We need a toy microscope for children of eight and up, for our science kits. We expect to sell about 100,000 a year. Children will use it indoors at a table, sitting or standing, often in poor daylight. They'll look through pond water and onion skin, but also at the surface of coins, beetles and pebbles up to 10 mm thick. They should also be able to tint the light behind pale specimens.

We want three strengths: the weakest no more than 120 times, so they can find things, and the strongest at least 1000 times. What is centred and sharp at one strength should still be in view and nearly sharp at the next. It has to take standard 76 x 26 x 1 mm slides (ISO 8037) and hold them still. The stage must carry 100 g without sinking. The child should be able to set the angle of the eyepiece over at least 60 degrees, and it should stay there. The microscope must stand by itself at every angle, and shouldn't tip over while the child is setting it.

For the shelf and the box, keep it under 250 mm high when upright, 105 mm wide and 400 g without batteries. The kit comes with six small slides, 70 x 20 mm and about 1 mm thick, which need a place in the microscope where they can't spill out. It runs on ordinary AA cells (14.5 x 50.5 mm at most). Toy rules say the battery compartment opens only with a tool and its screw stays attached. Children are rough: a 20 N push on the eyepiece or the stage, or the focus wound hard against its end, mustn't break anything.

**Design reasoning**

**What a child does to it**

- 20 N on the eyepiece's end, 205 mm from the hinge: 4.1 N m.
- Finger and thumb, 10 N each, on a 33 mm knob: 0.33 N m.
- 100 g on the stage plus about 30 g of stage: 1.3 N that must not sink.

**Design decisions**

1. **One tilting arm carries all the optics.** The alternative is to hinge only the eyepiece. Its mirror would then have to turn by half the angle, 30° for 60°, and any play in that linkage would shift the image. A C-shaped arm keeps lamp, stage, objective and eyepiece in line at every angle. It tilts 68°.

2. **A mirror bends the view by 57°.** A straight tube would end 247 mm above the table. That just fits, but the child would have to stand over it. The bent path ends at 226 mm and faces a seated child.

3. **Three objectives share one eyepiece.** Two acrylic lenses of 10 mm joint focal length enlarge 250/10 = 25 times. Objectives of 4, 16 and 48 times give 100, 400 and 1200. Their barrels are 15.5, 17.5 and 19.5 mm long, so that all three focus on the same plane, the top of a 1 mm slide.

4. **The turret leans 20°.** If the objectives hung parallel, an idle long one would reach within 3 mm of the stage, where the clip's fingers stand up to 8 mm high. Splayed, the idle ones lift clear. A 3 mm ball drops into a 110° notch at each position. Its spring gives 0.65 N/mm x 3 mm = 1.9 N.

5. **The stage moves, not the head.** A moving head would put turret, mirror and the child's push on the focus guide. The stage weighs little.
   - Two 11-tooth pinions of module 0.7 drive two racks, one on each side of the screw that holds the stage. One turn gives π x 0.7 x 11 = 24.2 mm.
   - Travel is 11 mm. The upper stop leaves 2 mm under the strongest objective.
   - A rubber friction drive would hold itself, but winds up and springs back. Here two steel leaves press the slider on its guide and supply the friction.
   - Rigid lands behind the slider take over under a hard push.

6. **The hinge holds by friction.** An M4 bolt and wave washer squeeze the arm on a 25 mm wide lug. A bush floats in one cheek, so the squeeze reaches the lug whatever the moulded width. At full tilt a horn on the lug meets a screw tube about 13.5 mm from the bolt: 20 x 205/13.5 = 304 N. A rib backs that tube.

7. **Lamps and cells ride in the arm.** Cells in the base would need wires across the hinge. One white LED shines up through a diffuser and a wheel with blue, red, green and clear windows. Another lights the stage from above. Each has its own switch and 15 ohm resistor: (3.2 - 2.9) V/15 ohm = 20 mA on fresh cells.

8. **The base holds a drawer.** Eight ribs at each end make seven gaps for the small slides. With the small ones out, standard slides lie over the rear ribs. It opens 78 mm, until a tab meets the lintel.

**Making 100,000 a year**

- Arm, base, stage, head, turret and covers: moulded ABS, mostly with 1.5 to 2 mm walls. The arm splits in its middle plane, so ribs, bosses and tubes follow the pull and everything inside is laid in from the side.
- Head tube: a separate moulding, so that neither it nor the head needs a slanted core.
- Pinions and slider: moulded acetal, for low friction.
- Lenses and diffuser: acrylic with flat rims for the gate.
- Objective barrels: ABS, plated. They are drawn to finished size, so the mould must allow for the coat.
- Shaft: steel wire, headed and knurled. Its ends are reduced to pass through the pinions.
- Contacts and guide springs: stamped spring steel, nickel-plated.
- Filters: PET, die-cut.

**Bought:** screws, hinge bolt, nut and washers, threaded insert, ball, O-ring, mirror, LEDs, switches, resistors, feet and cells. The detent spring is coiled to order.

**Assembly**

1. Lay the drawer in the base, screw on the plate and stick on the feet.
2. Lay the weak lens in its barrel, cement a retainer into each barrel, and the other two lenses into their retainers.
3. Put spring and ball in the turret's seat, screw on the turret and cement in the middle and short barrels. Set the long one in gap-filling adhesive, in a jig with a camera in the eyepiece's place that presses the turret to the same side at both powers. Slide the barrel on its collar until it shows in its centre the spot that the middle one does, and hold it there until the adhesive sets.
4. Glue the mirror to the head tube. Cement tube and seat into the head, then build the eyepiece and push it in.
5. Stake the guide springs on the slider. Join wheel, clip and slider to the stage. Press the pinions on the shaft.
6. Stake the contacts, press the door's insert into the far shell and solder the wiring.
7. Lay everything into the far shell, close the near shell and drive four screws.
8. Screw the head to the fork, cement its caps and press on the knobs.
9. Bolt the arm to the base, set the friction and snap in the hinge caps.
10. Fit cells and door. Try both lamps and all three powers.

**Check against the brief**

- Powers: met, 100 to 1200 times. The strongest view is dim and shows little more than the middle one: apertures of 0.14 and 0.10 resolve about 2.4 and 3.4 µm.
- Sharp from one strength to the next: as drawn yes, the three sharp planes lie within about 0.1 mm, or 1.5° of the knob; what the tolerances of lenses and barrels add has to be worked out and tested. At the top power the depth of focus is about 0.03 mm, or 0.4° of the knob, so focusing needs a light touch.
- Still in view: missed at worst, at the middle power and at the strongest. The strongest one's field is 8/48 = 0.17 mm across, so the object may land 0.08 mm off centre. The detent ball sits 21 mm from the pivot's axis and the strongest lens, as its barrel leans outward, 20.8 mm beyond it, so 0.057 mm of play at the pivot would alone shift the view by 0.057 x 41.8/21 = 0.11 mm. The turret therefore fits its pivot within 0.02 mm to either side. With the ball's play in its pocket the shift is 0.02 x 41.8/21 + 0.035 x 20.8/21 = 0.074 mm to either side, but 0.15 mm if the play lies opposite ways at the two powers. Then the child has to nudge the slide; how often has to be tested. This stays open: before release the turret and ball need a spring that presses them to the same side at every power, which the model lacks. The weak lens can also be clamped up to 0.13 mm off centre in its barrel, which shifts its view by 0.13 x 5/4 = 0.16 mm. Together with the turret's play this can exceed the 0.25 mm from the middle view's centre to its edge, so the lens needs a closer seat, which isn't drawn yet either. The strongest objective's seat leaves 0.2 mm to either side for centring it, as the other cemented fits of the two objectives can add up to 5 x 0.02 = 0.1 mm, and the moulded turret adds its own errors. This costs a jig and time.
- Things 10 mm thick: met, 11.4 mm at the lower stop, if they fit the 24 mm between the clip's fingers. Things thinner than 0.4 mm need a slide under them.
- Light from below and above, and tints: met on fresh cells only. The lamps fade before the cells are empty, to 6 mA at 1.4 V a cell, and are dim or dark on rechargeable NiMH cells. They must get a step-up driver, which isn't drawn yet.
- Slide held still: met by calculation. Two fingers of 0.5 N at friction 0.2 hold 0.2 N; a slide weighs 0.05 N. A loose drop of water can still run, and a loose pebble slide off, when the stage tilts. The buyer has to be asked whether viewing these with the arm upright will do.
- 100 g on the stage: to be tested. With 10 N left in the leaves after creep, two rubbing faces need friction of 1.3/20 = 0.065, which grease may come close to. If the stage sinks, the leaves must press harder.
- Eyepiece angle: 68°, met. Holding it is to be tested, as the ABS creeps; the bolt can be reset under its cap.
- Standing alone: expected at every angle, to be tested. At full tilt an estimated 0.3 N backward on the eyepiece tips it.
- Not tipping while being set: missed. The hinge is stiffer than the base is stable, so the other hand holds the base. Enough ballast to cure this would break the 400 g limit. Before release the base must instead reach further back, so that the arm turns before the feet lift; how far, and whether the front must reach out too for the pull back upright, has to be worked out from the hinge's friction and the weighed parts. It costs box length and some of the 80 g in hand. The model doesn't have this change yet: it still has the shorter base.
- Upright height 226 mm and width 92 mm: met. Part-way through the tilt it reaches about 267 mm.
- Mass: an estimated 320 g, to be weighed.
- Six slides, kept in: met, seven gaps, a drawer stop and a sprung catch that keeps the drawer shut.
- AA cells, tool-opened door, captive screw: met; the bay is 14.7 mm wide at its narrowest and takes cells 50.7 mm long.
- 20 N on eyepiece or stage: to be tested. The stop sees 304 N; the stage's neck about 11 MPa.
- Focus forced against its end: to be tested. The pinion teeth see about 32 MPa if both share the load, but 64, near acetal's yield, if one takes it all. How they share it has to be worked out, and the gears widened if need be.

design.py (build123d, millimetres) builds the pieces and their assembly, and ends with product, the parts list, where each made piece names the folder of its shop programs. Its other words: bodies: what moves as one, the first standing still; joins: how the copies of a body hold; joints: a tree, each at 0 in the pose drawn; holds_by: the pair that keeps a setting, or hand, or load; stops: copies that meet at the end of a range; couples: gears, screws, belts and cables; followers: pushed along until they touch; springs: their two ends; cables: drawn only; order: each copy with the way it comes from, and how far; show: about six seconds of the product at work; comes_out: pulls right out; limbs: a latch, tab or flap that bends as part of its piece; carries: the load of its use; yearly: how many are made in a year; spec: the ratings, loads, sizes and flows of such a product; turn: leaves its place by turning. Part 1 of 2:

FILE: design.py
"""Children's tilting microscope: three objectives, rack focus, two lamps and a slide drawer."""
from functools import cache
from math import acos, cos, pi, radians, sin, sqrt, tan

from build123d import *


WALL, RIB_T, DRAFT = 2, 1.4, 0.5
SLOPE = 0.011  # taper of the round seats, a side
PLAY, OPTIC_PLAY = 0.16, 0.04  # across a cemented seat, and across one that centres an objective
PILOT, CLEAR, BOSS, SINK = 2.1, 2.9, 5.6, 5.3  # for 2.6 tapping screws

# Base: x from its rear edge, z from its rim
BASE_L, BASE_W, BASE_H, LIFT = 140, 92, 23, 1.5
DECK = [(0, -5), (BASE_L, -5), (BASE_L - 0.2, 7), (126, BASE_H), (15, BASE_H), (0.3, 10)]
TUNNEL_W, TUNNEL_H, TUNNEL_END = 48, 28, 125.5
TUNNEL = [(23.6, 10), (TUNNEL_END + 0.3, 10), (TUNNEL_END, TUNNEL_H), (51.5, TUNNEL_H), (29, 44), (24.2, 44)]
HINGE_X, HINGE_Z, TILT = 31, 56, 68
LUG_R, LUG_HALF, LUG_FLAT, HINGE_HOLE, LUG_PLAY = 6.5, 12.5, 44.5, 4.2, 0.3
LUG = [(-6.75, -28), (11.1, -28), (4.05, 15.3, 1), (-3.6, 15.3, 2.5), (-6.5, -2)]  # from the hinge; inside the arm its horn is the stop at full tilt
CHANNEL_X, CHANNEL_W, CHANNEL_H, LINTEL_Z = 44, 44, 21.4, 24.1  # drawer guide; the lintel is its stop
CATCH_X, TONGUE_L, TONGUE_W, BUMP_L, BUMP_H = CHANNEL_X + 9, 19, 10, 5, 1.6  # sprung bump that keeps the drawer shut
PLATE_T, CUP_H = 1.6, 12.5  # base plate
PLATE_SCREWS = [(x, y) for x in (26, 114) for y in (-33, 33)]
FEET = [(x, y) for x in (8.2, 131) for y in (-36, 36)]
DRAWER_W, DRAWER_H, DRAWER_Z, DRAWER_WALL, DRAWER_OUT, LIP_H = 43, 19, 2.1, 1.6, 28, 4.5
DRAWER_L, COMB_L, COMB_H = 86, 71.5, 9  # slides of 76 x 26 (ISO 8037) lie flat, toy slides of 70 x 20 stand between the combs

# Arm: u forward and v upward from the hinge, as it stands upright
FRONT, FOOT_TOP, AXIS = 20, 1, 72.5
ARM_OUTLINE = [(-7.8, -4.3, 7.5), (30.5, -19.8, 40), (46.5, -28.2, 6), (81.5, -23.8, 5), (93.5, FOOT_TOP, 3.5),
               (54, FOOT_TOP, 12), (FRONT, 16, 7), (FRONT, 76.5, 3), (31.5, 84.5, 8), (73.5, 90.5, 4), (72, 106.5, 4),
               (27, 103, 12), (-5.5, 83.5, 14), (-8.3, 49.5, 8), (-14, 42, 8), (-14, 24, 8), (-7.8, 17, 6)]
ARM_HALF, PRONG_HALF, WAIST_ANGLE = 30, 31, 53
WAIST = [(28, ARM_HALF), (61, 24.5), (104, PRONG_HALF)]  # half width along the waist's direction
FORK_U, FORK_HALF, BACK_SLOPE = 34, 26.3, 31
SHELL_SCREWS = [(17, -2), (69.5, -12), (5, 82), (30, 94)]
JOINT = 10  # the screw bosses meet this far inside the far shell
HEAD_SCREW, PRONG_FLOOR = (66, 97.5), 27.8
HEAD_PEG, HEAD_PEG_D = (52, 96.3), 6.4  # keys the head against turning
HEAD_PLAY, HEAD_CLEAR = 0.15, 2.7  # close fits at its pegs and screws keep the head over the lamp and its objectives clear of the pod
CAP_D = 12.5
CHEEK, HINGE_BORE, HEAD_BORE, HEAD_CAP_L = 15, 9.6, 8, 3  # seats under the caps
WINDOW_ANGLE, WINDOW_W, LEDGE, BARB = 130, 3.2, 7.5, 0.5  # the hinge caps snap into two windows
SLOT_W, SLOT_V = 13.2, (23.5, 72)

# Focus
KNOB_AT, KNOB_D, KNOB_H, KNOB_GAP, KNOB_FLUTES = (-1, 31), 34, 16, 0.8, 12
SHAFT_D, END_D, SHAFT_L, SHAFT_CHAMFER = 3.5, 3.2, 88, 0.3  # the knurled ends pass freely through pinions and bearings
KNURL_FIT, LEAD_IN = 0.04, 5  # fit on the plain shaft, whose knurls stand 0.2 larger across; drafted mouth of a knob's bore
MODULE, TEETH, SHIFT, BACKLASH, GEAR_Y, GEAR_W, DOG_L = 0.7, 11, 0.35, 0.2, 3, 7.5, 1.5  # two pinions, each in its rack
SLIDER_U, SLIDER_D, SLIDER_W, SLIDER_V, FLANGE_W = 17.75, 13.4, 20, (20, 47), 38
LAND_H, GUIDE_PLAY = 1.4, 0.32  # lands behind the flanges run this close to the guide ribs, a little closer where the draft narrows the slot
LEAF, LEAF_W = [(-10.8, 1.1), (-9, 1.7), (-2.5, 0), (2.5, 0), (9, 1.7), (10.8, 1.1)], 6  # guide spring's centre line
FOCUS, BEARING_Y = (-4, 7), GEAR_Y + GEAR_W + 1.7  # the upper stop leaves 2 mm under the strong objective
STAGE_U, STAGE_W, STAGE_TOP, STAGE_H, NECK_W = (22.5, 92), 54, 37.5, 9, 12.4
STAGE_V = STAGE_TOP - STAGE_H / 2
LEAVES = [(sum(SLIDER_V) / 2 - STAGE_V, y, WALL) for y in (-15.5, 15.5)]  # on the slider
RIB_U, WHEEL_PIVOT = 61, 4.5  # under the stage
WHEEL_R, WHEEL_H, WINDOW_R, WINDOW_D, FILTER_D, FILTER_T = 20, 5, 11.5, 9, 11.6, 0.5
CLICK_R, CLICK_L, CLICK_W, CLICK_T, CLICK_NOTCH, WHEEL_GAP = 19, 12, 3, 1.4, 0.5, 0.5  # sprung tongue that indexes the wheel
WHEEL_U, WHEEL_V = AXIS + WINDOW_R, STAGE_TOP - WALL - WHEEL_GAP - WHEEL_H
CLIP_U, CLIP_L, CLIP_H, FINGER_W, FINGER_T = 38, 11, 8, 6, 1.6
CLIP_SCREWS = [(0, -15), (0, 15)]
FINGER = [(4, 7.2), (12, 7.2), (26.5, 1.6), (39, 0.3), (45.5, 5)]  # centre line, flat under the objectives' sweep and sprung 0.3 into the stage

# Head and optics
HEAD_ROWS = [(72, 34.5, 87.4, 26.2), (84, 34.7, 87.2, 26.05), (96, 34.9, 87, 25.8), (107, 35.6, 86.8, 25.1),
             (117, 38.2, 86.6, 23.2), (126, 44.5, 86.4, 19.4), (133, 54.5, 86.2, 13.8), (139, 68, 86, 6)]  # v, rear u, front u, half width
MIRROR_V, LEAN, TOP_FACE, TUBE_END = 116.5, 57, 5.5, 31
MIRROR, SOCKET_D, KEY_W = (18, 12, 1.1), 25.4, 2.4
TUBE_D, TUBE_BORE, SPIGOT_L = 27, 23.2, 12
COLLAR_V, SPLAY, OBJECTIVE_R, SEAM, TURRET_R = 69, 20, 13.5, 10.5, 26
REBATE_U, REBATE, PIVOT_D, PIVOT_L = 61, (25.1, 24.7), 5.6, 8.1  # turret seat
PIVOT_DRAFT = 2  # the pivot centres the turret at its root, and runs free where its screw swells it
DETENT_R, BALL_D, NOTCH, NOTCH_FLANK, TURRET_GAP = 21, 3, 0.9, 35, 0.3  # greased
POCKET_H, SPRING_D, SPRING_L, SPRING_WIRE = 9.7, 2.8, 8, 0.3
BARRELS = {"Middle barrel": (17.5, 7.5), "Long barrel": (19.5, 7.1), "Short barrel": (15.5, 7.5)}  # length, radius at the end
NOSE_D, NOSE_L, CONE_L, LENS_SEAT, LENS_DEPTH, LENS_T, RIM_T = 14, 3, 3, 12.2, 14.8, 1.5, 1.1
CENTRING = 0.4  # play across the strong objective's seat, where it is centred while its adhesive sets
# Diameter, clear diameter and radius of biconvex lenses that enlarge 16, 48 and 4 times and are sharp at the same stage height
OBJECTIVE_LENSES = {"Middle lens": (6.8, 5, 6.3), "Strong lens": (4, 2.2, 2.1), "Weak lens": (11.6, 8, 18.5)}
FRONT_SEATS = {"Middle lens": (0.3, 1.4), "Strong lens": (0.5 - CONE_L, 0.7)}  # height of the lens on the barrel's end, stop diameter
OCULAR_D, OCULAR_R, FIELD_STOP, FIELD_LENS, EYE_LENS = 20, 9, 52.2, 58.3, 66.5  # two lenses that together enlarge 25 times
GRIP_Z, GRIP_R, CORD = 25, 10.35, 1.5  # groove and O-ring that keep the eyepiece in its tube
SLEEVE_Z, SLEEVE_WIDE, SLEEVE_TOP, RING_Z, EYE_CAP_Z, EYE_CAP_H = 34.5, 46, 56, 59, 65.5, 7.2

# Lamps, switches and cells
LAMP_R, LAMP_H, LAMP_LUG, LAMP_LED, DIFFUSER_D = 13.7, 16, -5, 6.5, 13
POD_V, POD_DIP, POD_R, POD_LUG, POD_LED = 63, 8, 7, -9, -1.2
POD_H = 7.6
LUG_W, LUG_T, LED_D = 6, 2, 5  # lugs that the shells trap
SWITCH, SWITCH_Z, STEM, STEM_H, STROKE, PIN_PITCH = 5.8, -12.8, (2.5, 2), 4.2, 1.8, 3.6  # under the outer face
BUTTONS = {"Large button": (13, 13.5), "Small button": (8, 7)}  # diameter, height
BUTTON_Z = -3.6
BAY_AT, BAY_ANGLE, CELL_X, BAY_D, CELL_END, CELL_L = (44, -10.5), -24, 7.6, 15.2, 24.5, 50.3  # two AA cells (IEC LR6)
DOOR_X, DOOR_L, DOOR_W, DOOR_R, DOOR_T, DOOR_TONGUE = -1.5, 46, 18, 8.6, 2.4, 6
DOOR_SCREW, WAIST_D, KEEPER_D, WELL_H, INSERT_D, INSERT_L = -20, 1.8, 2.1, 1.3, 3.5, 6  # a waisted M2.5 screw stays in the door and runs in a brass insert
STRIP_T, STRIP_W, BEND_R, PEG_D, PEG_HOLE, PEG_X = 0.2, 8, 1.2, 2, 2.2, 19.5  # contacts
TERMINAL = [(-3.4, 6), (-3.4, 0), (2.5, 0), (PEG_X - CELL_X + 1.2, 3.4)]  # centre line: solder tag, root, leaf
BRIDGE = [(-CELL_X - 1.2, 1.7), (-2.5, 0), (2.5, 0), (CELL_X + 1.2, 1.7)]

# Frames. The shells are drawn in SIDE (x = u, y = v, z toward the viewer), the others in the upright arm's frame.
ARM = Pos(HINGE_X, 0, HINGE_Z + LIFT) * Rot(0, -TILT, 0)
SIDE = Rot(90, 0, 0)
TURRET = Pos(AXIS, 0, COLLAR_V) * Rot(0, SPLAY, 0) * Pos(-OBJECTIVE_R, 0, SEAM)
NOSES = [Rot(0, 0, a) * Pos(OBJECTIVE_R, 0, -SEAM) * Rot(0, -SPLAY, 0) for a in (0, 120, 240)]
EYE = Pos(AXIS, 0, MIRROR_V) * Rot(0, LEAN, 0)
GLASS = Pos(AXIS, 0, MIRROR_V) * Rot(0, LEAN / 2 - 90, 0)
SLIDER = Pos(SLIDER_U, 0, STAGE_V) * Rot(0, -90, 0)
LAMP = Pos(AXIS, 0, FOOT_TOP)
POD = Pos(FRONT, 0, POD_V) * Rot(0, 90 + POD_DIP, 0)
PUSHES = [POD * Pos(0, 0, -27.3) * Rot(0, 180, 0), Pos(14, 0, 95.2) * Rot(0, -BACK_SLOPE, 0)]
BAY = Pos(*BAY_AT) * Rot(0, 0, BAY_ANGLE)


def outline(points):
    """A polygon; a third number rounds that corner."""
    with BuildSketch() as shape:
        Polygon(*[p[:2] for p in points], align=None)
        for x, y, radius in [p for p in points if len(p) == 3]:
            fillet(shape.vertices().sort_by_distance((x, y, 0))[0], radius)
    return shape.sketch


def turned(*points):
    """A section of (radius, z) revolved about z."""
    with BuildPart() as part:
        with BuildSketch(Plane.XZ):
            add(outline(points))
        revolve(axis=Axis.Z)
    return part.part


def post(d, z0, z1, draft=0):
    """A round post or pin, d across at z0, that narrows toward z1 by its draft."""
    return turned((0, z0), (d / 2, z0), (d / 2 - abs(z1 - z0) * tan(radians(draft)), z1), (0, z1))


def block(length, width, z0, z1, draft=0, radius=0):
    """A block of that size at z0, which narrows toward z1 by its draft."""
    grown = max(0, -abs(z1 - z0) * tan(radians(draft)))
    wide, narrow = (z1, z0) if grown else (z0, z1)
    with BuildPart() as part:
        with BuildSketch(Plane((0, 0, wide), x_dir=(1, 0, 0), z_dir=(0, 0, narrow - wide))) as section:
            Rectangle(length + 2 * grown, width + 2 * grown)
            if radius:
                fillet(section.vertices(), radius + grown)
        extrude(amount=abs(z1 - z0), taper=abs(draft))
    return part.part


def strip(line, thickness, radius, width):
    """A bent strip about its centre line of (x, z)."""
    with BuildPart() as part:
        with BuildSketch(Plane.XZ):
            with BuildLine():
                FilletPolyline(*line, radius=radius)
            trace(line_width=thickness)
        extrude(amount=width / 2, both=True)
    return part.part


def vee(depth, length):
    """A detent's notch or ridge, which runs along x and has its point at the origin."""
    half = depth / tan(radians(NOTCH_FLANK))
    with BuildPart() as part:
        with BuildSketch(Plane.YZ):
            Polygon((0, 0), (half, depth), (-half, depth), align=None)
        extrude(amount=length / 2, both=True)
    return part.part


def flat(place):
    """A frame of the arm as the shells see it: its axis along y."""
    return SIDE.inverse() * place * Rot(90, 0, 0)


# ---------------------------------------------------------------- base

def hull(profile, width, lean, inset):
    """A side profile between two leaning flanks, with rounded edges."""
    with BuildPart() as part:
        with BuildSketch(Plane.XZ):
            add(outline(profile))
            offset(amount=-inset, kind=Kind.INTERSECTION)
        extrude(amount=width, both=True)
        with BuildSketch(Plane.YZ):
            half, slope = width / 2 - inset, tan(radians(lean))
            Polygon((-half - 9 * slope, -9), (half + 9 * slope, -9), (half - 70 * slope, 70), (-half + 70 * slope, 70), align=None)
        extrude(amount=2 * BASE_L, both=True, mode=Mode.INTERSECT)
        fillet(part.edges() - part.faces().sort_by(Axis.Z)[0].edges(), 2.5 - inset)
    return part.part


@cache
def base_body(inset=0):
    """Deck, drawer tunnel and hinge lug, less inset all round."""
    with BuildPart() as part:
        add(hull(DECK, BASE_W, 10, inset))
        add(hull(TUNNEL, TUNNEL_W, 1, inset))
        with BuildPart():  # hinge lug
            with BuildSketch(Plane.XZ):
                with Locations((HINGE_X, HINGE_Z)):
                    add(outline(LUG))
                offset(amount=-inset, kind=Kind.INTERSECTION)
            extrude(amount=2 * LUG_HALF, both=True)
            with BuildSketch(Plane.YZ):  # parallel friction faces outside, draft inside
                side = [(LUG_HALF - inset + 0.2, 27), (LUG_HALF - inset, LUG_FLAT), (LUG_HALF - 1.2 * inset, 75)]
                Polygon(*side, *[(-y, z) for y, z in side[::-1]], align=None)
            extrude(amount=BASE_L, mode=Mode.INTERSECT)
    return part.part


def hinge_pin():
    """Half of the hole through the lug."""
    return post(HINGE_HOLE - 0.1, 0, LUG_HALF, -DRAFT)


def make_base():
    with BuildPart() as part:
        add(base_body())
        split(bisect_by=Plane.XY)
        add(base_body(WALL), mode=Mode.SUBTRACT)
        with BuildPart():  # guide walls, bosses, and a rib that carries the hinge bolt's squeeze
            with Locations((CHANNEL_X + 48, 0)):
                add(block(99.4, CHANNEL_W + 2.8, PLATE_T + 0.2, 40, -DRAFT))
                add(block(96.4, CHANNEL_W - 1.6, 0, 41, DRAFT), mode=Mode.SUBTRACT)
            with Locations((HINGE_X + 0.3, 0)):
                add(block(RIB_T, 2 * LUG_HALF, HINGE_Z - 8, HINGE_Z + LUG[2][1], -DRAFT))
            with Locations(*PLATE_SCREWS):
                add(post(BOSS, CUP_H, BASE_H, -DRAFT))
                add(post(PILOT, CUP_H, BASE_H - WALL, DRAFT), mode=Mode.SUBTRACT)
            add(base_body(WALL / 2), mode=Mode.INTERSECT)
        with Locations((CHANNEL_X + 49.8, 0)):
            add(block(100, CHANNEL_W, 0, CHANNEL_H, DRAFT), mode=Mode.SUBTRACT)
        with Locations((TUNNEL_END + 10.3, 0)):
            add(block(20, CHANNEL_W - 0.4, 19, 25), mode=Mode.SUBTRACT)
        with Locations((TUNNEL_END, 0)):
            add(block(6, DRAWER_W - 3, 19, LINTEL_Z, DRAFT), mode=Mode.SUBTRACT)
        with Locations(*[Pos(HINGE_X, 0, HINGE_Z) * Rot(turn, 0, 0) for turn in (90, -90)]):
            add(hinge_pin(), mode=Mode.SUBTRACT)
    return part.part


def make_base_plate():
    with BuildPart() as part:
        with BuildSketch():
            with Locations((BASE_L / 2, 0)):
                RectangleRounded(BASE_L - 2 * WALL - 0.8, BASE_W - 2 * WALL - 1.2, 1.5)
            with Locations((BASE_L - 5, 0)):
                Rectangle(9.6, CHANNEL_W - 0.6)
        extrude(amount=PLATE_T)
        with Locations(*[((CHANNEL_X + BASE_L) / 2, y) for y in (-16, 16)]):
            add(block(BASE_L - CHANNEL_X - 2, 2, PLATE_T, DRAWER_Z))  # drawer rails
        tongue = TONGUE_L + BUMP_L / 2
        with Locations((CATCH_X - TONGUE_L + (tongue + 1.5) / 2, 0)):
            add(block(tongue + 1.5, TONGUE_W + 3, 0, PLATE_T), mode=Mode.SUBTRACT)
        with Locations((CATCH_X - TONGUE_L + tongue / 2, 0)):
            add(block(tongue, TONGUE_W, 0, PLATE_T))
        with BuildSketch(Plane.XZ), Locations((CATCH_X, PLATE_T)):
            Trapezoid(BUMP_L, BUMP_H, 38, align=(Align.CENTER, Align.MIN))
        extrude(amount=TONGUE_W / 2, both=True)
        with Locations(*PLATE_SCREWS):
            add(post(8.8, PLATE_T, CUP_H, 1))
            add(post(BOSS, 0, CUP_H - PLATE_T, 1), mode=Mode.SUBTRACT)
            add(post(CLEAR, 0, CUP_H), mode=Mode.SUBTRACT)
        with Locations(*FEET):
            add(post(10.4, 0, 0.5), mode=Mode.SUBTRACT)
    return part.part


def make_drawer():
    end = (DRAWER_L - DRAWER_WALL) / 2
    with BuildPart() as part:
        add(block(DRAWER_L, DRAWER_W, DRAWER_H, 0, DRAFT))
        add(block(DRAWER_L - 2 * DRAWER_WALL, DRAWER_W - 2 * DRAWER_WALL, DRAWER_H, DRAWER_WALL, DRAFT), mode=Mode.SUBTRACT)
        with Locations((end, 0)):
            add(block(DRAWER_WALL, DRAWER_W, DRAWER_H, DRAWER_H + LIP_H, 1))  # finger lip
        with Locations((-end, 0)):
            add(block(DRAWER_WALL, DRAWER_W - 6, DRAWER_H, DRAWER_H + LIP_H, 1))  # stop tab
        with Locations((end - DRAWER_WALL - COMB_L, 0)):
            add(block(DRAWER_WALL, DRAWER_W - DRAWER_WALL, 1, COMB_H, DRAFT))  # low wall of the rear comb
        for x, height in ((end - 2.5, DRAWER_H - 1), (end - COMB_L + 1.2, COMB_H - 0.5)):
            with Locations((x, 0)), GridLocations(0, 4.5, 1, 8):
                add(block(5, 1.3, 1, height, DRAFT))  # ribs that space the slides
        with Locations((CATCH_X - CHANNEL_X - DRAWER_L / 2, 0)):
            add(block(BUMP_L - 1, TONGUE_W + 1.5, 0, DRAWER_WALL), mode=Mode.SUBTRACT)  # window for the bump
    return part.part


# ---------------------------------------------------------------- arm

@cache
def arm_body(inset=0):
    """One half of the arm with its waisted flank, less inset all round."""
    with BuildPart() as part:
        with BuildSketch():
            add(outline(ARM_OUTLINE))
            offset(amount=-inset)
        extrude(amount=PRONG_HALF + 1, taper=0.75)
        with BuildSketch(Plane.XZ.rotated((0, 0, WAIST_ANGLE))):
            with BuildLine():
                waist = [(t, half - inset) for t, half in WAIST]
                Spline(*waist, tangents=((1, 0), (1, 0)))
                Polyline(waist[-1], (150, PRONG_HALF - inset), (150, -1), (-40, -1), (-40, ARM_HALF - inset), waist[0])
            make_face()
        extrude(amount=150, both=True, mode=Mode.INTERSECT)
        if not inset:
            flank = [f for f in part.faces() if f.normal_at().Z > 0.5]
            fillet([e for f in flank for e in f.edges() if sum(e in g.edges() for g in flank) == 1], 1.5)
    return part.part


def nest(length, width, z0, stop=0):
    """A pocket on a shell's flank that takes a lug or a switch; a rib in it ends at stop."""
    with BuildPart() as part:
        add(block(length + 2.4, width + 2.4, z0, PRONG_HALF, -DRAFT))
        add(block(length + 0.2, width + 0.2, z0, PRONG_HALF, DRAFT), mode=Mode.SUBTRACT)
        if stop:
            add(block(length + 1, 1.2, stop, PRONG_HALF, -DRAFT))
    return part.part


def cap_windows():
    """Two slots in a hinge cheek: their ends catch the cap's barbs, and their sides key the bush."""
    with BuildPart() as part:
        with PolarLocations(HINGE_BORE / 2 + 0.7, 2, WINDOW_ANGLE):
            add(block(2.6, WINDOW_W, LUG_HALF - 0.5, ARM_HALF - LEDGE, DRAFT))
    return part.part

@cache
def arm_half():
    """What both shells have."""
    low, high = SLIDER_V[0] + FOCUS[0], SLIDER_V[1] + FOCUS[1]
    guide, tip = SLIDER_U - WALL - LAND_H - GUIDE_PLAY, SLIDER_W / 2 + 0.1
    with BuildPart() as part:
        add(arm_body())
        add(arm_body(WALL), mode=Mode.SUBTRACT)
        with BuildPart():  # ribs and bosses
            with Locations((guide + 1.6, (low + high) / 2)):
                add(block(7.2, high - low + 3, tip, PRONG_HALF, -DRAFT))  # slider guide with its two stops
            with Locations((guide + 3, (low + high) / 2)):
                add(block(6, high - low + 0.1, tip, PRONG_HALF, DRAFT), mode=Mode.SUBTRACT)
                add(block(8, high - low + 1, tip, tip + 2.2, 25), mode=Mode.SUBTRACT)  # lead-in for the guide springs
            with Locations(KNOB_AT):
                add(post(7, BEARING_Y, PRONG_HALF, -DRAFT))  # shaft bearing
            with Locations((KNOB_AT[0] - 6.5, KNOB_AT[1])):
                add(block(RIB_T, 12, 0, PRONG_HALF, -DRAFT))  # keeps the wires from the pinions
            add(post(2 * LUG_R, LUG_HALF + LUG_PLAY, PRONG_HALF, -DRAFT))  # hinge cheek
            with Locations(Pos(SHELL_SCREWS[0]) * Rot(0, 0, -TILT) * Pos(9, 0)):
                add(block(13.6, RIB_T, 0, PRONG_HALF, -DRAFT))  # backs the screw tube that the lug's horn meets at full tilt
            with Locations(flat(LAMP * Pos(0, 0, LAMP_LUG + LUG_T / 2))):
                add(nest(LUG_W, LUG_T, LAMP_R + 1.2))
            with Locations(flat(POD * Pos(0, 0, POD_LUG + LUG_T / 2))):
                add(nest(LUG_W, LUG_T, POD_R + 0.5))
            with Locations(*[flat(p * Pos(0, 0, SWITCH_Z + SWITCH / 2)) for p in PUSHES]):
                add(nest(SWITCH, SWITCH, 1.4, SWITCH / 2 + 0.15))
            with Locations((FORK_U, 95)):
                add(block(3.4, 26, 0, PRONG_HALF, -DRAFT))  # wall behind the head
            with Locations(HEAD_SCREW):
                add(post(12.5, FORK_HALF - 1, PRONG_HALF))
            with Locations(BAY):
                add(block(2 * CELL_X + BAY_D + 2.4, BAY_D + 2.4, 0, PRONG_HALF, -DRAFT, BAY_D / 2))
                add(block(2 * CELL_X + BAY_D, BAY_D, 0, PRONG_HALF, DRAFT, BAY_D / 2 - 1.2), mode=Mode.SUBTRACT)
            add(arm_body(WALL / 2), mode=Mode.INTERSECT)
        with Locations((FORK_U + 25, 95)):
            add(block(50, 40, 0, FORK_HALF, DRAFT), mode=Mode.SUBTRACT)
        with Locations((FRONT, sum(SLOT_V) / 2)):
            add(block(6, SLOT_V[1] - SLOT_V[0], 0, SLOT_W / 2, 1), mode=Mode.SUBTRACT)
        with BuildSketch():  # room for the lug
            Polygon((0, 0), *[Vector(-LUG_R - 0.2, v).rotate(Axis.Z, -TILT) for v in (3, -14)], (9.8, -18), (8.8, -4), align=None)
        extrude(amount=LUG_HALF + LUG_PLAY, taper=DRAFT, mode=Mode.SUBTRACT)
        with Locations(SIDE.inverse() * LAMP):
            add(post(2 * LAMP_R + 1.4, -2.8, 1), mode=Mode.SUBTRACT)
        with Locations(SIDE.inverse() * POD):
            add(post(2 * POD_R + 0.3, -3.5, 1.5), mode=Mode.SUBTRACT)
        for push, (d, _) in zip(PUSHES, BUTTONS.values()):
            with Locations(SIDE.inverse() * push):
                add(post(d + 0.5, -3, 1), mode=Mode.SUBTRACT)
                add(post(5.6, SWITCH_Z + SWITCH, -3), mode=Mode.SUBTRACT)
        with Locations(KNOB_AT):
            add(post(SHAFT_D + 0.2, BEARING_Y, PRONG_HALF, -DRAFT), mode=Mode.SUBTRACT)
        add(post(HINGE_BORE, ARM_HALF, CHEEK + 4, DRAFT), mode=Mode.SUBTRACT)
        with Locations(HEAD_SCREW):
            add(post(HEAD_CLEAR, 0, PRONG_HALF), mode=Mode.SUBTRACT)
            add(post(HEAD_BORE, PRONG_HALF, PRONG_FLOOR, DRAFT), mode=Mode.SUBTRACT)
        with Locations(HEAD_PEG):
            add(post(HEAD_PEG_D, FORK_HALF - 4.5, PRONG_HALF - 1, -DRAFT))
            add(post(HEAD_PEG_D, FORK_HALF - 4.5, FORK_HALF - 5, 30))  # lead-in
            add(post(HEAD_PEG_D - 2.4, FORK_HALF - 5, PRONG_HALF - WALL, DRAFT), mode=Mode.SUBTRACT)
    return part.part


def peg(staked):
    """A stud that holds a contact, before or after its head is melted down."""
    if staked:
        return turned((0, -0.5), (PEG_D / 2, -0.5), (PEG_D / 2, STRIP_T), (1.7, STRIP_T), (1.7, STRIP_T + 1), (0, STRIP_T + 1))
    return post(PEG_D, -0.5, STRIP_T + (3.4 / PEG_D) ** 2)


def anvil(root, tip):
    """Two ramps close behind a contact's leaf, which take a knock of the cell before the leaf yields."""
    with BuildPart() as part:
        with BuildSketch(Plane.XZ.offset(1.4), Plane.XZ.offset(-2.6)):
            Polygon((root[0] + 1, 0), (tip[0], 0), (tip[0], tip[1] - 0.3), align=None)
        extrude(amount=1.2)
    return part.part


def make_near_shell(staked=True):
    with BuildPart() as part:
        add(arm_half())
        with BuildPart():  # screw tubes
            with Locations(*SHELL_SCREWS):
                add(post(8, 0, PRONG_HALF, -DRAFT))
            with Locations(Pos(SHELL_SCREWS[2]) * Rot(0, 0, BACK_SLOPE) * Pos(0, 4.2)):
                add(block(4.6, 2.4, 0, PRONG_HALF, -DRAFT))
            add(arm_body(WALL / 2), mode=Mode.INTERSECT)
        with Locations(*SHELL_SCREWS):
            add(post(7.9, 0, -JOINT - 1.5, DRAFT))
            add(post(SINK - 0.2, WALL - JOINT, PRONG_HALF, -DRAFT), mode=Mode.SUBTRACT)
            add(post(CLEAR, -JOINT, 0), mode=Mode.SUBTRACT)
            add(post(BOSS + 0.25, -JOINT - 2, -JOINT), mode=Mode.SUBTRACT)
        add(post(HINGE_BORE - 0.3, CHEEK + 4, LUG_HALF, DRAFT), mode=Mode.SUBTRACT)  # the bush slides in this
        add(cap_windows(), mode=Mode.SUBTRACT)
        with Locations(BAY):  # ways for the terminals, and their studs
            add(block(2 * PEG_X - 2, STRIP_W + 0.8, 0, ARM_HALF - WALL, DRAFT), mode=Mode.SUBTRACT)
            with Locations(*[Rot(0, 0, a) * Pos(-PEG_X, 0, ARM_HALF - WALL) * Rot(180, 0, 0) for a in (0, 180)]):
                add(peg(staked))
                add(anvil(*TERMINAL[2:]))
    return part.part


def tongue_slot():
    """Room for the door's tongue under the far flank."""
    return Pos(DOOR_X + DOOR_L / 2 - 1, 0) * block(6.6, DOOR_TONGUE + 0.6, ARM_HALF - 6, ARM_HALF - WALL)


def make_far_shell():
    seat = ARM_HALF - DOOR_T
    with BuildPart() as part:
        add(arm_half())
        with Locations((FORK_U - 1, SHELL_SCREWS[3][1])):
            add(block(6, 7.4, 0, JOINT + 2, DRAFT), mode=Mode.SUBTRACT)
        with Locations(SHELL_SCREWS[0]):
            add(post(8.3, 0, JOINT + 2, DRAFT), mode=Mode.SUBTRACT)
        with BuildPart():  # screw bosses and the ledge of the battery door
            with Locations(*SHELL_SCREWS):
                add(post(BOSS, JOINT, PRONG_HALF, -DRAFT))
                add(post(PILOT, JOINT, PRONG_HALF, DRAFT), mode=Mode.SUBTRACT)
            with Locations(BAY):
                with Locations((DOOR_X, 0)):
                    add(block(DOOR_L + 3, DOOR_W + 3, seat - 1.4, PRONG_HALF, radius=DOOR_R + 1.5))
                with Locations((DOOR_SCREW, 0)):
                    add(post(2 * INSERT_D, seat - INSERT_L - 1.5, PRONG_HALF, -DRAFT))
            add(arm_body(WALL / 2), mode=Mode.INTERSECT)
        with Locations(BAY):
            add(block(2 * CELL_X + BAY_D, BAY_D, 0, PRONG_HALF, DRAFT, BAY_D / 2 - 1.2), mode=Mode.SUBTRACT)
            add(tongue_slot(), mode=Mode.SUBTRACT)
            with Locations((DOOR_X, 0)):
                add(block(DOOR_L + 0.4, DOOR_W + 0.4, seat, PRONG_HALF, radius=DOOR_R + 0.2), mode=Mode.SUBTRACT)
            with Locations((DOOR_SCREW, 0)):
                add(post(INSERT_D, seat, seat - INSERT_L - 2), mode=Mode.SUBTRACT)
        add(post(2 * LUG_R - 0.4, LUG_HALF, CHEEK))  # friction face
        add(post(HINGE_HOLE, 0, ARM_HALF), mode=Mode.SUBTRACT)
        add(cap_windows(), mode=Mode.SUBTRACT)
        with BuildSketch(Plane.XY.offset(CHEEK + 4)):  # pocket of the M4 nut
            RegularPolygon(3.62, 6, major_radius=False, rotation=WINDOW_ANGLE - 30)
        extrude(amount=-4, taper=1, mode=Mode.SUBTRACT)
        mirror(about=Plane.XY, mode=Mode.REPLACE)
    return part.part


def cap_head():
    return turned((0, 0), (CAP_D / 2, 0), (CAP_D / 2 - 0.1, 2.4, 1.2), (0, 2.4))


def make_hinge_cap():
    r, catch = HINGE_BORE / 2 - 0.12, -LEDGE - 0.1
    with BuildPart() as part:  # two legs whose barbs slope, so that a blade under the head prises them out
        add(turned((r - 1.1, 0), (r - 0.95, catch - 2.2), (r - 0.2, catch - 2.2), (r + BARB, catch - 0.65), (r + BARB, catch - 0.25), (r, catch + 0.05), (r, 0)))
        add(block(CAP_D, WINDOW_W - 0.5, 0, catch - 3, DRAFT), mode=Mode.INTERSECT)
        add(cap_head())
    return part.part


def make_head_cap():
    r = (HEAD_BORE - PLAY) / 2
    with BuildPart() as part:
        add(cap_head())
        add(post(2 * r, 0, -HEAD_CAP_L, DRAFT))
        add(post(2 * r - 2.2, -HEAD_CAP_L, 0.9, 1), mode=Mode.SUBTRACT)
        with PolarLocations(3.2, 2, 90):
            add(block(3.2, 2, 2.5, 2, radius=0.8), mode=Mode.SUBTRACT)
    return part.part


def make_bush():
    """Floats in the near cheek, so that the bolt squeezes the lug whatever the fork's width; its ears keep the bolt from being turned"""
    with BuildPart() as part:
        with BuildSketch():
            Circle(HINGE_BORE / 2 - 0.3)
            Rectangle(2 * LUG_R - 0.8, WINDOW_W - 0.3)
            Circle(HINGE_HOLE / 2, mode=Mode.SUBTRACT)
        extrude(amount=CHEEK - LUG_HALF)
    return part.part


# ---------------------------------------------------------------- focus and stage

def make_knob():
    r, bore, depth = KNOB_D / 2, (END_D - KNURL_FIT) / 2, SHAFT_L / 2 - ARM_HALF
    with BuildPart() as part:
        add(turned((r - 0.5, 2.5), (r - 1.1, 10.5, 1.5), (9.5, KNOB_H - 2), (8.5, KNOB_H - 2), (7, KNOB_H, 1), (0, KNOB_H), (0, 2.5)))
        with BuildPart(mode=Mode.SUBTRACT):  # flutes
            with PolarLocations(r - 4, KNOB_FLUTES, 15):
                add(block(9, 1.7, 2.5, KNOB_H, -1))
            add(turned((0, 0), (r - 1, 0), (r - 1.7, 10.1), (9.3, KNOB_H - 2.6), (0, KNOB_H - 2.6)), mode=Mode.SUBTRACT)
        add(post(KNOB_D, KNOB_GAP, 2.5, 2))
        add(turned((3.5, 0), (r - 2.5, 0), (r - 3.2, 9), (8.6, KNOB_H - 4), (3.7, KNOB_H - 2)), mode=Mode.SUBTRACT)
        add(turned((0, 0), (bore, 0), (bore, depth - SHAFT_CHAMFER), (bore - SHAFT_CHAMFER, depth), (0, depth)),
            mode=Mode.SUBTRACT)  # pressed home, it bottoms on the shaft's end with its skirt clear of the arm
        add(post(2 * bore, LEAD_IN, 0, -DRAFT), mode=Mode.SUBTRACT)
    return part.part


def shaft_profile():
    """Radius and height along one half of the shaft."""
    step, end = ARM_HALF + KNOB_GAP, SHAFT_L / 2
    return [(SHAFT_D / 2, step - 0.5), (END_D / 2, step), (END_D / 2, end - SHAFT_CHAMFER), (END_D / 2 - SHAFT_CHAMFER, end), (0, end)]


def make_shaft():  # its straight knurls under knobs and pinions are drawn plain
    return turned(*[(r, -z) for r, z in shaft_profile()[::-1]], *shaft_profile())


def make_pinion():
    pitch, middle = MODULE * TEETH / 2, GEAR_W + GEAR_Y
    base, root, tip = pitch * cos(radians(20)), pitch - MODULE * (1.25 - SHIFT), pitch + MODULE * (1 + SHIFT)
    involute = lambda r: tan(acos(base / r)) - acos(base / r)
    half = (pi / 2 + 2 * SHIFT * tan(radians(20))) / TEETH + involute(pitch)
    flank = [(r, half - involute(r)) for r in (base + (tip - base) * k / 4 for k in range(5))]
    with BuildPart() as part:
        with BuildSketch() as tooth:
            with BuildLine():
                sides = [Spline(*[(r * cos(a), s * r * sin(a)) for r, a in flank]) for s in (1, -1)]
                Line(sides[0] @ 1, sides[1] @ 1)
                Polyline(sides[0] @ 0, (0, 0), sides[1] @ 0)
            make_face()
            with PolarLocations(0, TEETH):
                add(tooth.sketch_local)
            Circle(root)
        extrude(amount=GEAR_W)
        add(post(2 * tip + 0.6, -1.5, 0))
        add(post(6, GEAR_W, middle + DOG_L / 2, 1.5))
        with Locations((0, -4)):  # the two hubs interlock, which spaces the pinions and lines up their teeth
            add(block(8, 8, middle - DOG_L / 2, middle + DOG_L, -2), mode=Mode.SUBTRACT)
        add(post(SHAFT_D - KNURL_FIT, -1.5, GEAR_W), mode=Mode.SUBTRACT)
        add(post(SHAFT_D + 0.3, GEAR_W - 0.5, middle + DOG_L, -1), mode=Mode.SUBTRACT)
    return part.part


def make_slider(staked=True):  # greased
    low, high = (v - STAGE_V for v in SLIDER_V)
    pitch_z, step = SLIDER_U - KNOB_AT[0] - MODULE * (TEETH / 2 + SHIFT), pi * MODULE
    half, slope = step / 4 - BACKLASH / 2, tan(radians(20)) * MODULE
    with BuildPart() as part:
        with Locations(((low + high) / 2, 0)):
            add(block(high - low, FLANGE_W, 0, WALL))
            add(block(high - low, SLIDER_W, WALL, SLIDER_D, DRAFT))
            with GridLocations(high - low - WALL, 0, 2, 1):
                add(block(WALL, FLANGE_W, WALL, WALL + LAND_H))  # lands
        add(block(STAGE_H + 0.4, SLIDER_W - 4, 0, SLIDER_D - WALL, DRAFT), mode=Mode.SUBTRACT)  # socket for the stage's neck
        for x0, x1 in ((low + 1.8, -STAGE_H / 2 - 2.2), (STAGE_H / 2 + 2.2, high - 1.8)):
            with Locations(((x0 + x1) / 2, 0)), GridLocations(0, 9, 1, 2):
                add(block(x1 - x0, 7, 0, SLIDER_D - WALL, DRAFT), mode=Mode.SUBTRACT)
        with BuildSketch(Plane.XZ.offset(-GEAR_Y - 0.3), Plane.XZ.offset(GEAR_Y + GEAR_W - 0.9)):  # racks
            with Locations(*[(KNOB_AT[1] - STAGE_V + (k + 0.5) * step, pitch_z) for k in range(-5, 4)]):
                Polygon((-half - 1.25 * slope, -1.25 * MODULE), (-half - 1.25 * slope, SLIDER_D - pitch_z), (half + 1.25 * slope, SLIDER_D - pitch_z),
                        (half + 1.25 * slope, -1.25 * MODULE), (half - slope, MODULE), (slope - half, MODULE), align=None)
        extrude(amount=1.2 - GEAR_W)
        with Locations(*LEAVES):
            add(peg(staked))
        add(post(CLEAR, 0, SLIDER_D), mode=Mode.SUBTRACT)
    return part.part


NECK_U = SLIDER_U - SLIDER_D + WALL


@cache
def stage_body(inset=0):
    """The stage's plate and neck, less inset all round."""
    bottom, top = STAGE_TOP - STAGE_H, STAGE_TOP - inset
    with BuildPart() as part:
        with Locations((sum(STAGE_U) / 2, 0)):
            add(block(STAGE_U[1] - STAGE_U[0] - 2 * inset, STAGE_W - 2 * inset, bottom, top, 1, 3 - inset))
        if not inset:
            fillet(part.faces().sort_by(Axis.Z)[-1].edges(), 0.6)
        with BuildSketch(Plane.YZ.offset(NECK_U + inset)):
            with Locations((0, bottom)):
                Trapezoid(NECK_W - 2 * inset, top - bottom, 89, align=(Align.CENTER, Align.MIN))
        extrude(amount=STAGE_U[0] + 3 - NECK_U)
    return part.part


def make_stage():
    bottom, under, ridge = STAGE_TOP - STAGE_H, STAGE_TOP - WALL, WHEEL_GAP + CLICK_NOTCH
    with BuildPart() as part:
        add(stage_body())
        add(stage_body(WALL), mode=Mode.SUBTRACT)
        with Locations((NECK_U + 5.5, 0)):  # boss for the slider's screw
            add(block(9, 5.2, bottom + 1.8, under + 1, -DRAFT))
        with Locations((STAGE_U[0] - 2, 0)):  # ribs that carry a push on the stage into its neck
            add(block(10, 2.4, bottom, under + 1, -DRAFT))
        with Locations(((STAGE_U[0] + RIB_U) / 2, 0)), GridLocations(0, NECK_W / 2 - 1, 1, 3):
            add(block(RIB_U - STAGE_U[0] - 1, RIB_T, bottom, under + 1, -DRAFT))
        with Locations((RIB_U, 0)):
            add(block(RIB_T, STAGE_W - WALL, bottom, under + 1, -DRAFT))
        with Locations(Pos(NECK_U, 0, STAGE_V) * Rot(0, 90, 0)):
            add(post(PILOT, 0, 9, DRAFT), mode=Mode.SUBTRACT)
        with Locations((WHEEL_U, 0)):
            add(post(2 * WHEEL_R + 1.6, bottom, under, 1), mode=Mode.SUBTRACT)
            add(post(WHEEL_PIVOT, under, WHEEL_V, DRAFT))  # wheel pivot
            add(post(7, under, under - WHEEL_GAP + 0.2))
            add(post(1.8, WHEEL_V, under + 0.7, DRAFT), mode=Mode.SUBTRACT)
        with Locations((WHEEL_U - CLICK_L / 2 + 1.5, CLICK_R)):  # tongue, sunk under the slide
            add(block(CLICK_L + 3, CLICK_W + 2.4, under, STAGE_TOP), mode=Mode.SUBTRACT)
            with Locations((-0.6, 0)):
                add(block(CLICK_L + 1.8, CLICK_W, under, under + CLICK_T))
        with Locations(Pos(WHEEL_U, CLICK_R, under - ridge) * Rot(0, 0, 90)):
            add(vee(ridge, CLICK_W))
        with Locations((WHEEL_U, -CLICK_R)):
            add(post(4, under, under - WHEEL_GAP))  # pad that keeps the wheel level against the tongue
        with Locations((CLIP_U, 0)), Locations(*CLIP_SCREWS):
            add(post(BOSS, bottom + 1.5, under, -DRAFT))
            add(post(PILOT, bottom, STAGE_TOP, DRAFT), mode=Mode.SUBTRACT)
        with Locations((AXIS, 0)):
            add(post(8, bottom, STAGE_TOP), mode=Mode.SUBTRACT)  # light hole
    return part.part


def make_clip():
    with BuildPart() as part:
        with Locations((1.3 - CLIP_L / 2, 0)):
            add(block(FINGER_T, 2 * CLIP_SCREWS[1][1], 0, CLIP_H - 1, 1))
        with Locations(*CLIP_SCREWS):
            add(block(CLIP_L, CLIP_L, 0, CLIP_H, 1, 1))
            add(strip(FINGER, FINGER_T, 5, FINGER_W))
            add(block(CLIP_L - 2.6, CLIP_L - 2.6, 0, CLIP_H - 2.6, 1), mode=Mode.SUBTRACT)
            add(post(BOSS - 0.3, 0, CLIP_H - 2, -1))
            add(post(CLEAR, 0, CLIP_H), mode=Mode.SUBTRACT)
            add(post(SINK, CLIP_H - 1.3, CLIP_H), mode=Mode.SUBTRACT)
    return part.part


def make_wheel():
    bore = WHEEL_PIVOT / 2 + 0.1
    with BuildPart() as part:
        add(turned((bore + 0.05, 0), (4, 0), (4.1, 3), (WHEEL_R - 1.8, 3), (WHEEL_R - 1.7, 0), (WHEEL_R, 0), (WHEEL_R - 0.1, WHEEL_H, 1), (bore, WHEEL_H)))
        with PolarLocations(CLICK_R, 4), Locations((0, 0, WHEEL_H - CLICK_NOTCH)):
            add(vee(CLICK_NOTCH + 0.1, CLICK_W + 1), mode=Mode.SUBTRACT)  # a notch at each window
        with PolarLocations(WINDOW_R, 4):
            add(post(WINDOW_D, 0, WHEEL_H), mode=Mode.SUBTRACT)
            add(post(FILTER_D + 0.4, WHEEL_H - FILTER_T - 0.1, WHEEL_H), mode=Mode.SUBTRACT)
    return part.part


def make_filter():
    return post(FILTER_D, 0, FILTER_T)


# ---------------------------------------------------------------- head and optics

@cache
def head_body(inset=0):
    """The head's dome under its slanted top face, less inset all round."""
    with BuildPart() as part:
        for v, rear, front, half in HEAD_ROWS:
            steep = max(0, v - 110) / 20  # the roof lies flatter toward the top
            with BuildSketch(Plane.XY.offset(v - inset * steep * 0.7)):
                with Locations(((rear + front) / 2, 0)):
                    Ellipse((front - rear) / 2 - inset, half - inset)
        loft()
        split(bisect_by=Plane(EYE).offset(TOP_FACE - inset), keep=Keep.BOTTOM)
        if not inset:
            fillet(part.faces().filter_by(Plane(EYE))[0].edges(), 1.2)
    return part.part

def make_head():
    with BuildPart() as part:
        add(head_body())
        add(head_body(WALL), mode=Mode.SUBTRACT)
        split(bisect_by=Plane(TURRET))
        with BuildPart(mode=Mode.SUBTRACT):  # rebate for the turret seat
            with BuildSketch(Plane.XY.offset(70)):
                with Locations((REBATE_U, 0)):
                    Ellipse(*REBATE)
            extrude(amount=30)
            split(bisect_by=Plane(TURRET).offset(WALL), keep=Keep.BOTTOM)
        with BuildPart():  # screw bosses
            with Locations((HEAD_SCREW[0], -23), (HEAD_SCREW[0], 23)):
                add(block(5.2, 7, HEAD_SCREW[1] - 3, 125, -DRAFT))
            add(head_body(WALL / 2), mode=Mode.INTERSECT)
        with Locations(EYE):
            add(post(SOCKET_D, TOP_FACE - WALL - 0.1, TOP_FACE), mode=Mode.SUBTRACT)
            with Locations((SOCKET_D / 2, 0)):
                add(block(1.4, KEY_W + PLAY, TOP_FACE - WALL - 0.1, TOP_FACE), mode=Mode.SUBTRACT)
        for turn in (90, -90):
            with Locations(Pos(HEAD_SCREW[0], 0, HEAD_SCREW[1]) * Rot(turn, 0, 0)):
                add(post(7, FORK_HALF - 2.2, FORK_HALF))
                add(post(PILOT, FORK_HALF, 19, DRAFT), mode=Mode.SUBTRACT)
            with Locations(Pos(HEAD_PEG[0], 0, HEAD_PEG[1]) * Rot(turn, 0, 0)):
                add(post(HEAD_PEG_D + HEAD_PLAY, FORK_HALF, 19, DRAFT), mode=Mode.SUBTRACT)
    return part.part


def make_head_tube():
    """The head's tube, with the mirror's seat; a piece of its own, as side cores only draw square to the mould"""
    r, end, spigot = TUBE_BORE / 2 - SLOPE * (TUBE_END - TOP_FACE), TOP_FACE - WALL - 0.5, (SOCKET_D - PLAY) / 2
    with BuildPart() as part:
        with Locations((-3.8, -3.5), (-3.8, 3.5)):  # mirror ribs
            add(block(16, 1.8, TOP_FACE, -8, DRAFT))
        split(bisect_by=Plane(EYE.inverse() * GLASS).offset(MIRROR[2]))
        add(turned((r, end), (spigot, end), (spigot, TOP_FACE), (TUBE_D / 2 + 0.45, TOP_FACE), (TUBE_D / 2, TUBE_END, 0.4), (TUBE_BORE / 2, TUBE_END), (r, TOP_FACE)))
        with Locations((spigot, 0)):
            add(block(1.2, KEY_W, end, TOP_FACE))
    return part.part


SEAT_X = (REBATE_U - (TURRET * Pos(0, 0, WALL / 2)).position.X) / cos(radians(SPLAY))


def make_seat():
    with BuildPart() as part:
        with BuildSketch():
            with Locations((SEAT_X, 0)):
                Ellipse(REBATE[0] / cos(radians(SPLAY)) - 0.45, REBATE[1] - 0.1)
        extrude(amount=WALL)
        add(post(PIVOT_D, 0, -PIVOT_L, PIVOT_DRAFT))
        add(post(PILOT, -PIVOT_L, WALL, DRAFT), mode=Mode.SUBTRACT)
        with Locations((-DETENT_R, 0)):
            add(post(6, WALL, POCKET_H + 1.3, 1))
            add(post(BALL_D + 0.08, 0, POCKET_H, DRAFT), mode=Mode.SUBTRACT)
        with PolarLocations(DETENT_R, 2, -40, 160):
            add(post(4.5, 0, -TURRET_GAP))  # the ball presses the turret on these two pads and on its washer
        with Locations((OBJECTIVE_R - (SEAM + 1) * tan(radians(SPLAY)), 0)):
            add(post(9, 0, WALL), mode=Mode.SUBTRACT)
    return part.part


def dish(r, inset=0):
    """Height of the turret's cone at radius r."""
    return -SEAM + 0.5 + inset + (r - OBJECTIVE_R) * tan(radians(SPLAY))


def make_turret():
    top, ring, bore = -TURRET_GAP, DETENT_R, PIVOT_D / 2 + 0.01  # a close fit at the pivot's root keeps the view centred
    with BuildPart() as part:
        add(turned((3.8, dish(5.5)), (5.5, dish(5.5)), (TURRET_R - 0.1, dish(TURRET_R), 1.5), (TURRET_R, top), (TURRET_R - 1.9, top), (TURRET_R - 2, dish(TURRET_R - 2, WALL)),
                   (ring + 1, dish(ring + 1, WALL)), (ring + 0.9, top), (ring - 0.9, top), (ring - 1, dish(ring - 1, WALL)),
                   (5.3, dish(5.3, WALL)), (5.1, top), (bore, top), (bore - SLOPE * PIVOT_L, -PIVOT_L), (3.7, -PIVOT_L)))
        with Locations(*NOSES):
            add(post(17, 0, 2, -25))
            add(post(NOSE_D + OPTIC_PLAY, 0, NOSE_L + 0.3), mode=Mode.SUBTRACT)
        with Locations(NOSES[1]):
            add(post(NOSE_D + CENTRING, 0, NOSE_L + 0.3), mode=Mode.SUBTRACT)  # the strong objective's
        with PolarLocations(ring, 3, 60), Locations((0, 0, top - NOTCH)):
            add(vee(NOTCH + 0.1, 3), mode=Mode.SUBTRACT)  # detent notches
    return part.part


def make_barrel(name):
    length, end = BARRELS[name]
    seat, shelf, clear = LENS_SEAT / 2, LENS_DEPTH + RIM_T - length, OBJECTIVE_LENSES["Weak lens"][1] / 2 + 0.2
    with BuildPart() as part:
        add(turned((5.8, NOSE_L), (NOSE_D / 2, NOSE_L), (NOSE_D / 2, 0), (9.5, 0), (9.35, -5.5), (8.5, -5.5), (end, -length), (seat, -length),
                   (seat - SLOPE * (length + shelf), shelf), (clear, shelf), (clear, shelf + 1.5), (5.6, shelf + 1.5)))
        with PolarLocations(9.7, 28, 180 / 28):
            add(post(1, 0, -5.5, -1), mode=Mode.SUBTRACT)  # ribbed collar
    return part.part


def lens(d, clear, radius, rim=LENS_T):
    """A plano-convex lens with a flat rim."""
    with BuildPart() as part:
        with Locations((0, 0, rim - sqrt(radius**2 - clear**2 / 4))):
            Sphere(radius)
        split(bisect_by=Plane.XY.offset(rim))
        add(post(d, 0, rim))
    return part.part


def make_objective_lens(name):
    with BuildPart() as part:
        add(lens(*OBJECTIVE_LENSES[name], RIM_T))
        mirror(about=Plane.XY.offset(RIM_T / 2))
        split(bisect_by=Plane.YZ.offset(OBJECTIVE_LENSES[name][0] / 2 - 0.3), keep=Keep.BOTTOM)  # a flat keeps the gate's scar off the seat
    return part.part


def make_eyepiece_lens():
    return lens(OCULAR_D, 11, OCULAR_R)


def make_retainer(name):
    """An objective's stop. The lens of that name is cemented in its front; the weak lens is clamped behind it."""
    (d, clear, _), (z, stop) = OBJECTIVE_LENSES[name], FRONT_SEATS[name]
    r, seat, floor = (LENS_SEAT - OPTIC_PLAY) / 2, (d + OPTIC_PLAY) / 2, z + RIM_T
    end = [(6.8, 0), (6.8, -0.9), (3.1, -CONE_L), (seat, -CONE_L)] if name == "Strong lens" else [(7.2, 0), (7.2, -1), (5, -1), (4.8, z), (seat, z)]
    return turned((stop / 2, floor + 0.7), (stop / 2, floor + 1), (4.1, floor + 1.7), (4.3, LENS_DEPTH), (r - 0.4, LENS_DEPTH),
                  (r - SLOPE * (LENS_DEPTH - 0.5), LENS_DEPTH - 0.5), (r, 0), *end, (seat, floor), (clear / 2 + 0.2, floor))


def make_eyepiece_tube():
    """Slips into the 23.2 bore of a standard microscope tube; by its sleeve it is turned, and pulled out for cleaning."""
    r, foot, seat, neck = (TUBE_BORE - 0.2) / 2, TUBE_END - SPIGOT_L + 0.2, OCULAR_D / 2 + 0.1, 12 - PLAY / 2
    with BuildPart() as part:
        add(turned((9.3, foot), (r - 0.3, foot), (r - SLOPE * (SPIGOT_L - 1), foot + 1), (r, TUBE_END), (11.9, TUBE_END), (12.2, SLEEVE_TOP - 2),
                   (14, SLEEVE_TOP - 2), (14, SLEEVE_TOP), (12.8, SLEEVE_TOP + 1.5), (12.75, RING_Z - 0.2), (neck, RING_Z - 0.2),
                   (neck - SLOPE * (EYE_LENS + 1 - RING_Z), EYE_LENS + 1), (seat + 0.1, EYE_LENS + 1), (seat, FIELD_LENS), (9.3, FIELD_LENS),
                   (9.2, FIELD_STOP + 1.3), (4.2, FIELD_STOP + 1.3), (4, FIELD_STOP), (9, FIELD_STOP)))
        with Locations((0, 0, GRIP_Z)):
            add(turned((GRIP_R, -1), (r, -1.15), (r, 1.15), (GRIP_R, 1)), mode=Mode.SUBTRACT)  # O-ring groove
    return part.part


def make_sleeve():  # the eyepiece's grip
    with BuildPart() as part:
        add(turned((12.1, SLEEVE_Z), (13.5, SLEEVE_Z), (16.2, SLEEVE_WIDE - 1.5), (16.25, SLEEVE_WIDE), (15.7, SLEEVE_TOP - 0.8), (15, SLEEVE_TOP), (14.2, SLEEVE_TOP),
                   (14.15, SLEEVE_TOP - 2), (13.7, SLEEVE_TOP - 2), (13.6, SLEEVE_WIDE), (12.2, SLEEVE_Z + 5)))
        with PolarLocations(0, 6, 30):
            with Locations((15.6, 0)):
                add(block(2.2, 6.4, SLEEVE_WIDE, SLEEVE_TOP - 1, 1.5))  # grip pads
            with Locations((18.8, 0)):
                add(turned((0, SLEEVE_Z), (4.6, SLEEVE_Z), (4.4, SLEEVE_WIDE - 0.5, 4.2), (0, SLEEVE_WIDE - 0.5)), mode=Mode.SUBTRACT)  # finger scoops
            with Locations((16.75, 0)), GridLocations(0, 1.3, 1, 4):
                add(post(0.6, SLEEVE_WIDE + 1.2, SLEEVE_TOP, -1.5), mode=Mode.SUBTRACT)  # fine ribs
    return part.part


def make_spacer():
    r, z = OCULAR_D / 2, FIELD_LENS + LENS_T
    return turned((r - 1.5, z), (r - 0.2, z), (r, EYE_LENS), (r - 1.3, EYE_LENS))


def make_ring():
    lip, spigot = EYE_LENS + LENS_T, 13.6 - PLAY / 2
    with BuildPart() as part:
        add(turned((12, RING_Z), (14.3, RING_Z), (14.5, EYE_CAP_Z), (spigot, EYE_CAP_Z), (spigot - SLOPE * (lip + 2 - EYE_CAP_Z), lip + 2),
                   (12.2, lip + 2), (12.1, lip + 1.3), (7.5, lip + 1.3), (7.5, lip), (12 - SLOPE * (lip - RING_Z), lip)))
        with PolarLocations(14.6, 12, 15):
            add(post(1.6, EYE_CAP_Z - 0.8, RING_Z, -1), mode=Mode.SUBTRACT)
        with PolarLocations(0, 12), PolarLocations(14.55, 4, -6.6, 17.6):
            add(post(0.6, EYE_CAP_Z - 0.8, RING_Z, -1.5), mode=Mode.SUBTRACT)
    return part.part


def make_eye_cap():
    z, top = EYE_CAP_Z, EYE_CAP_Z + EYE_CAP_H
    return turned((13.6, z), (15.6, z), (15.3, top, 1.8), (11, top), (5.5, top - 1.6), (5.5, top - 3), (11.3, top - 1.6), (13.6 - SLOPE * EYE_CAP_H, top - 1.6))
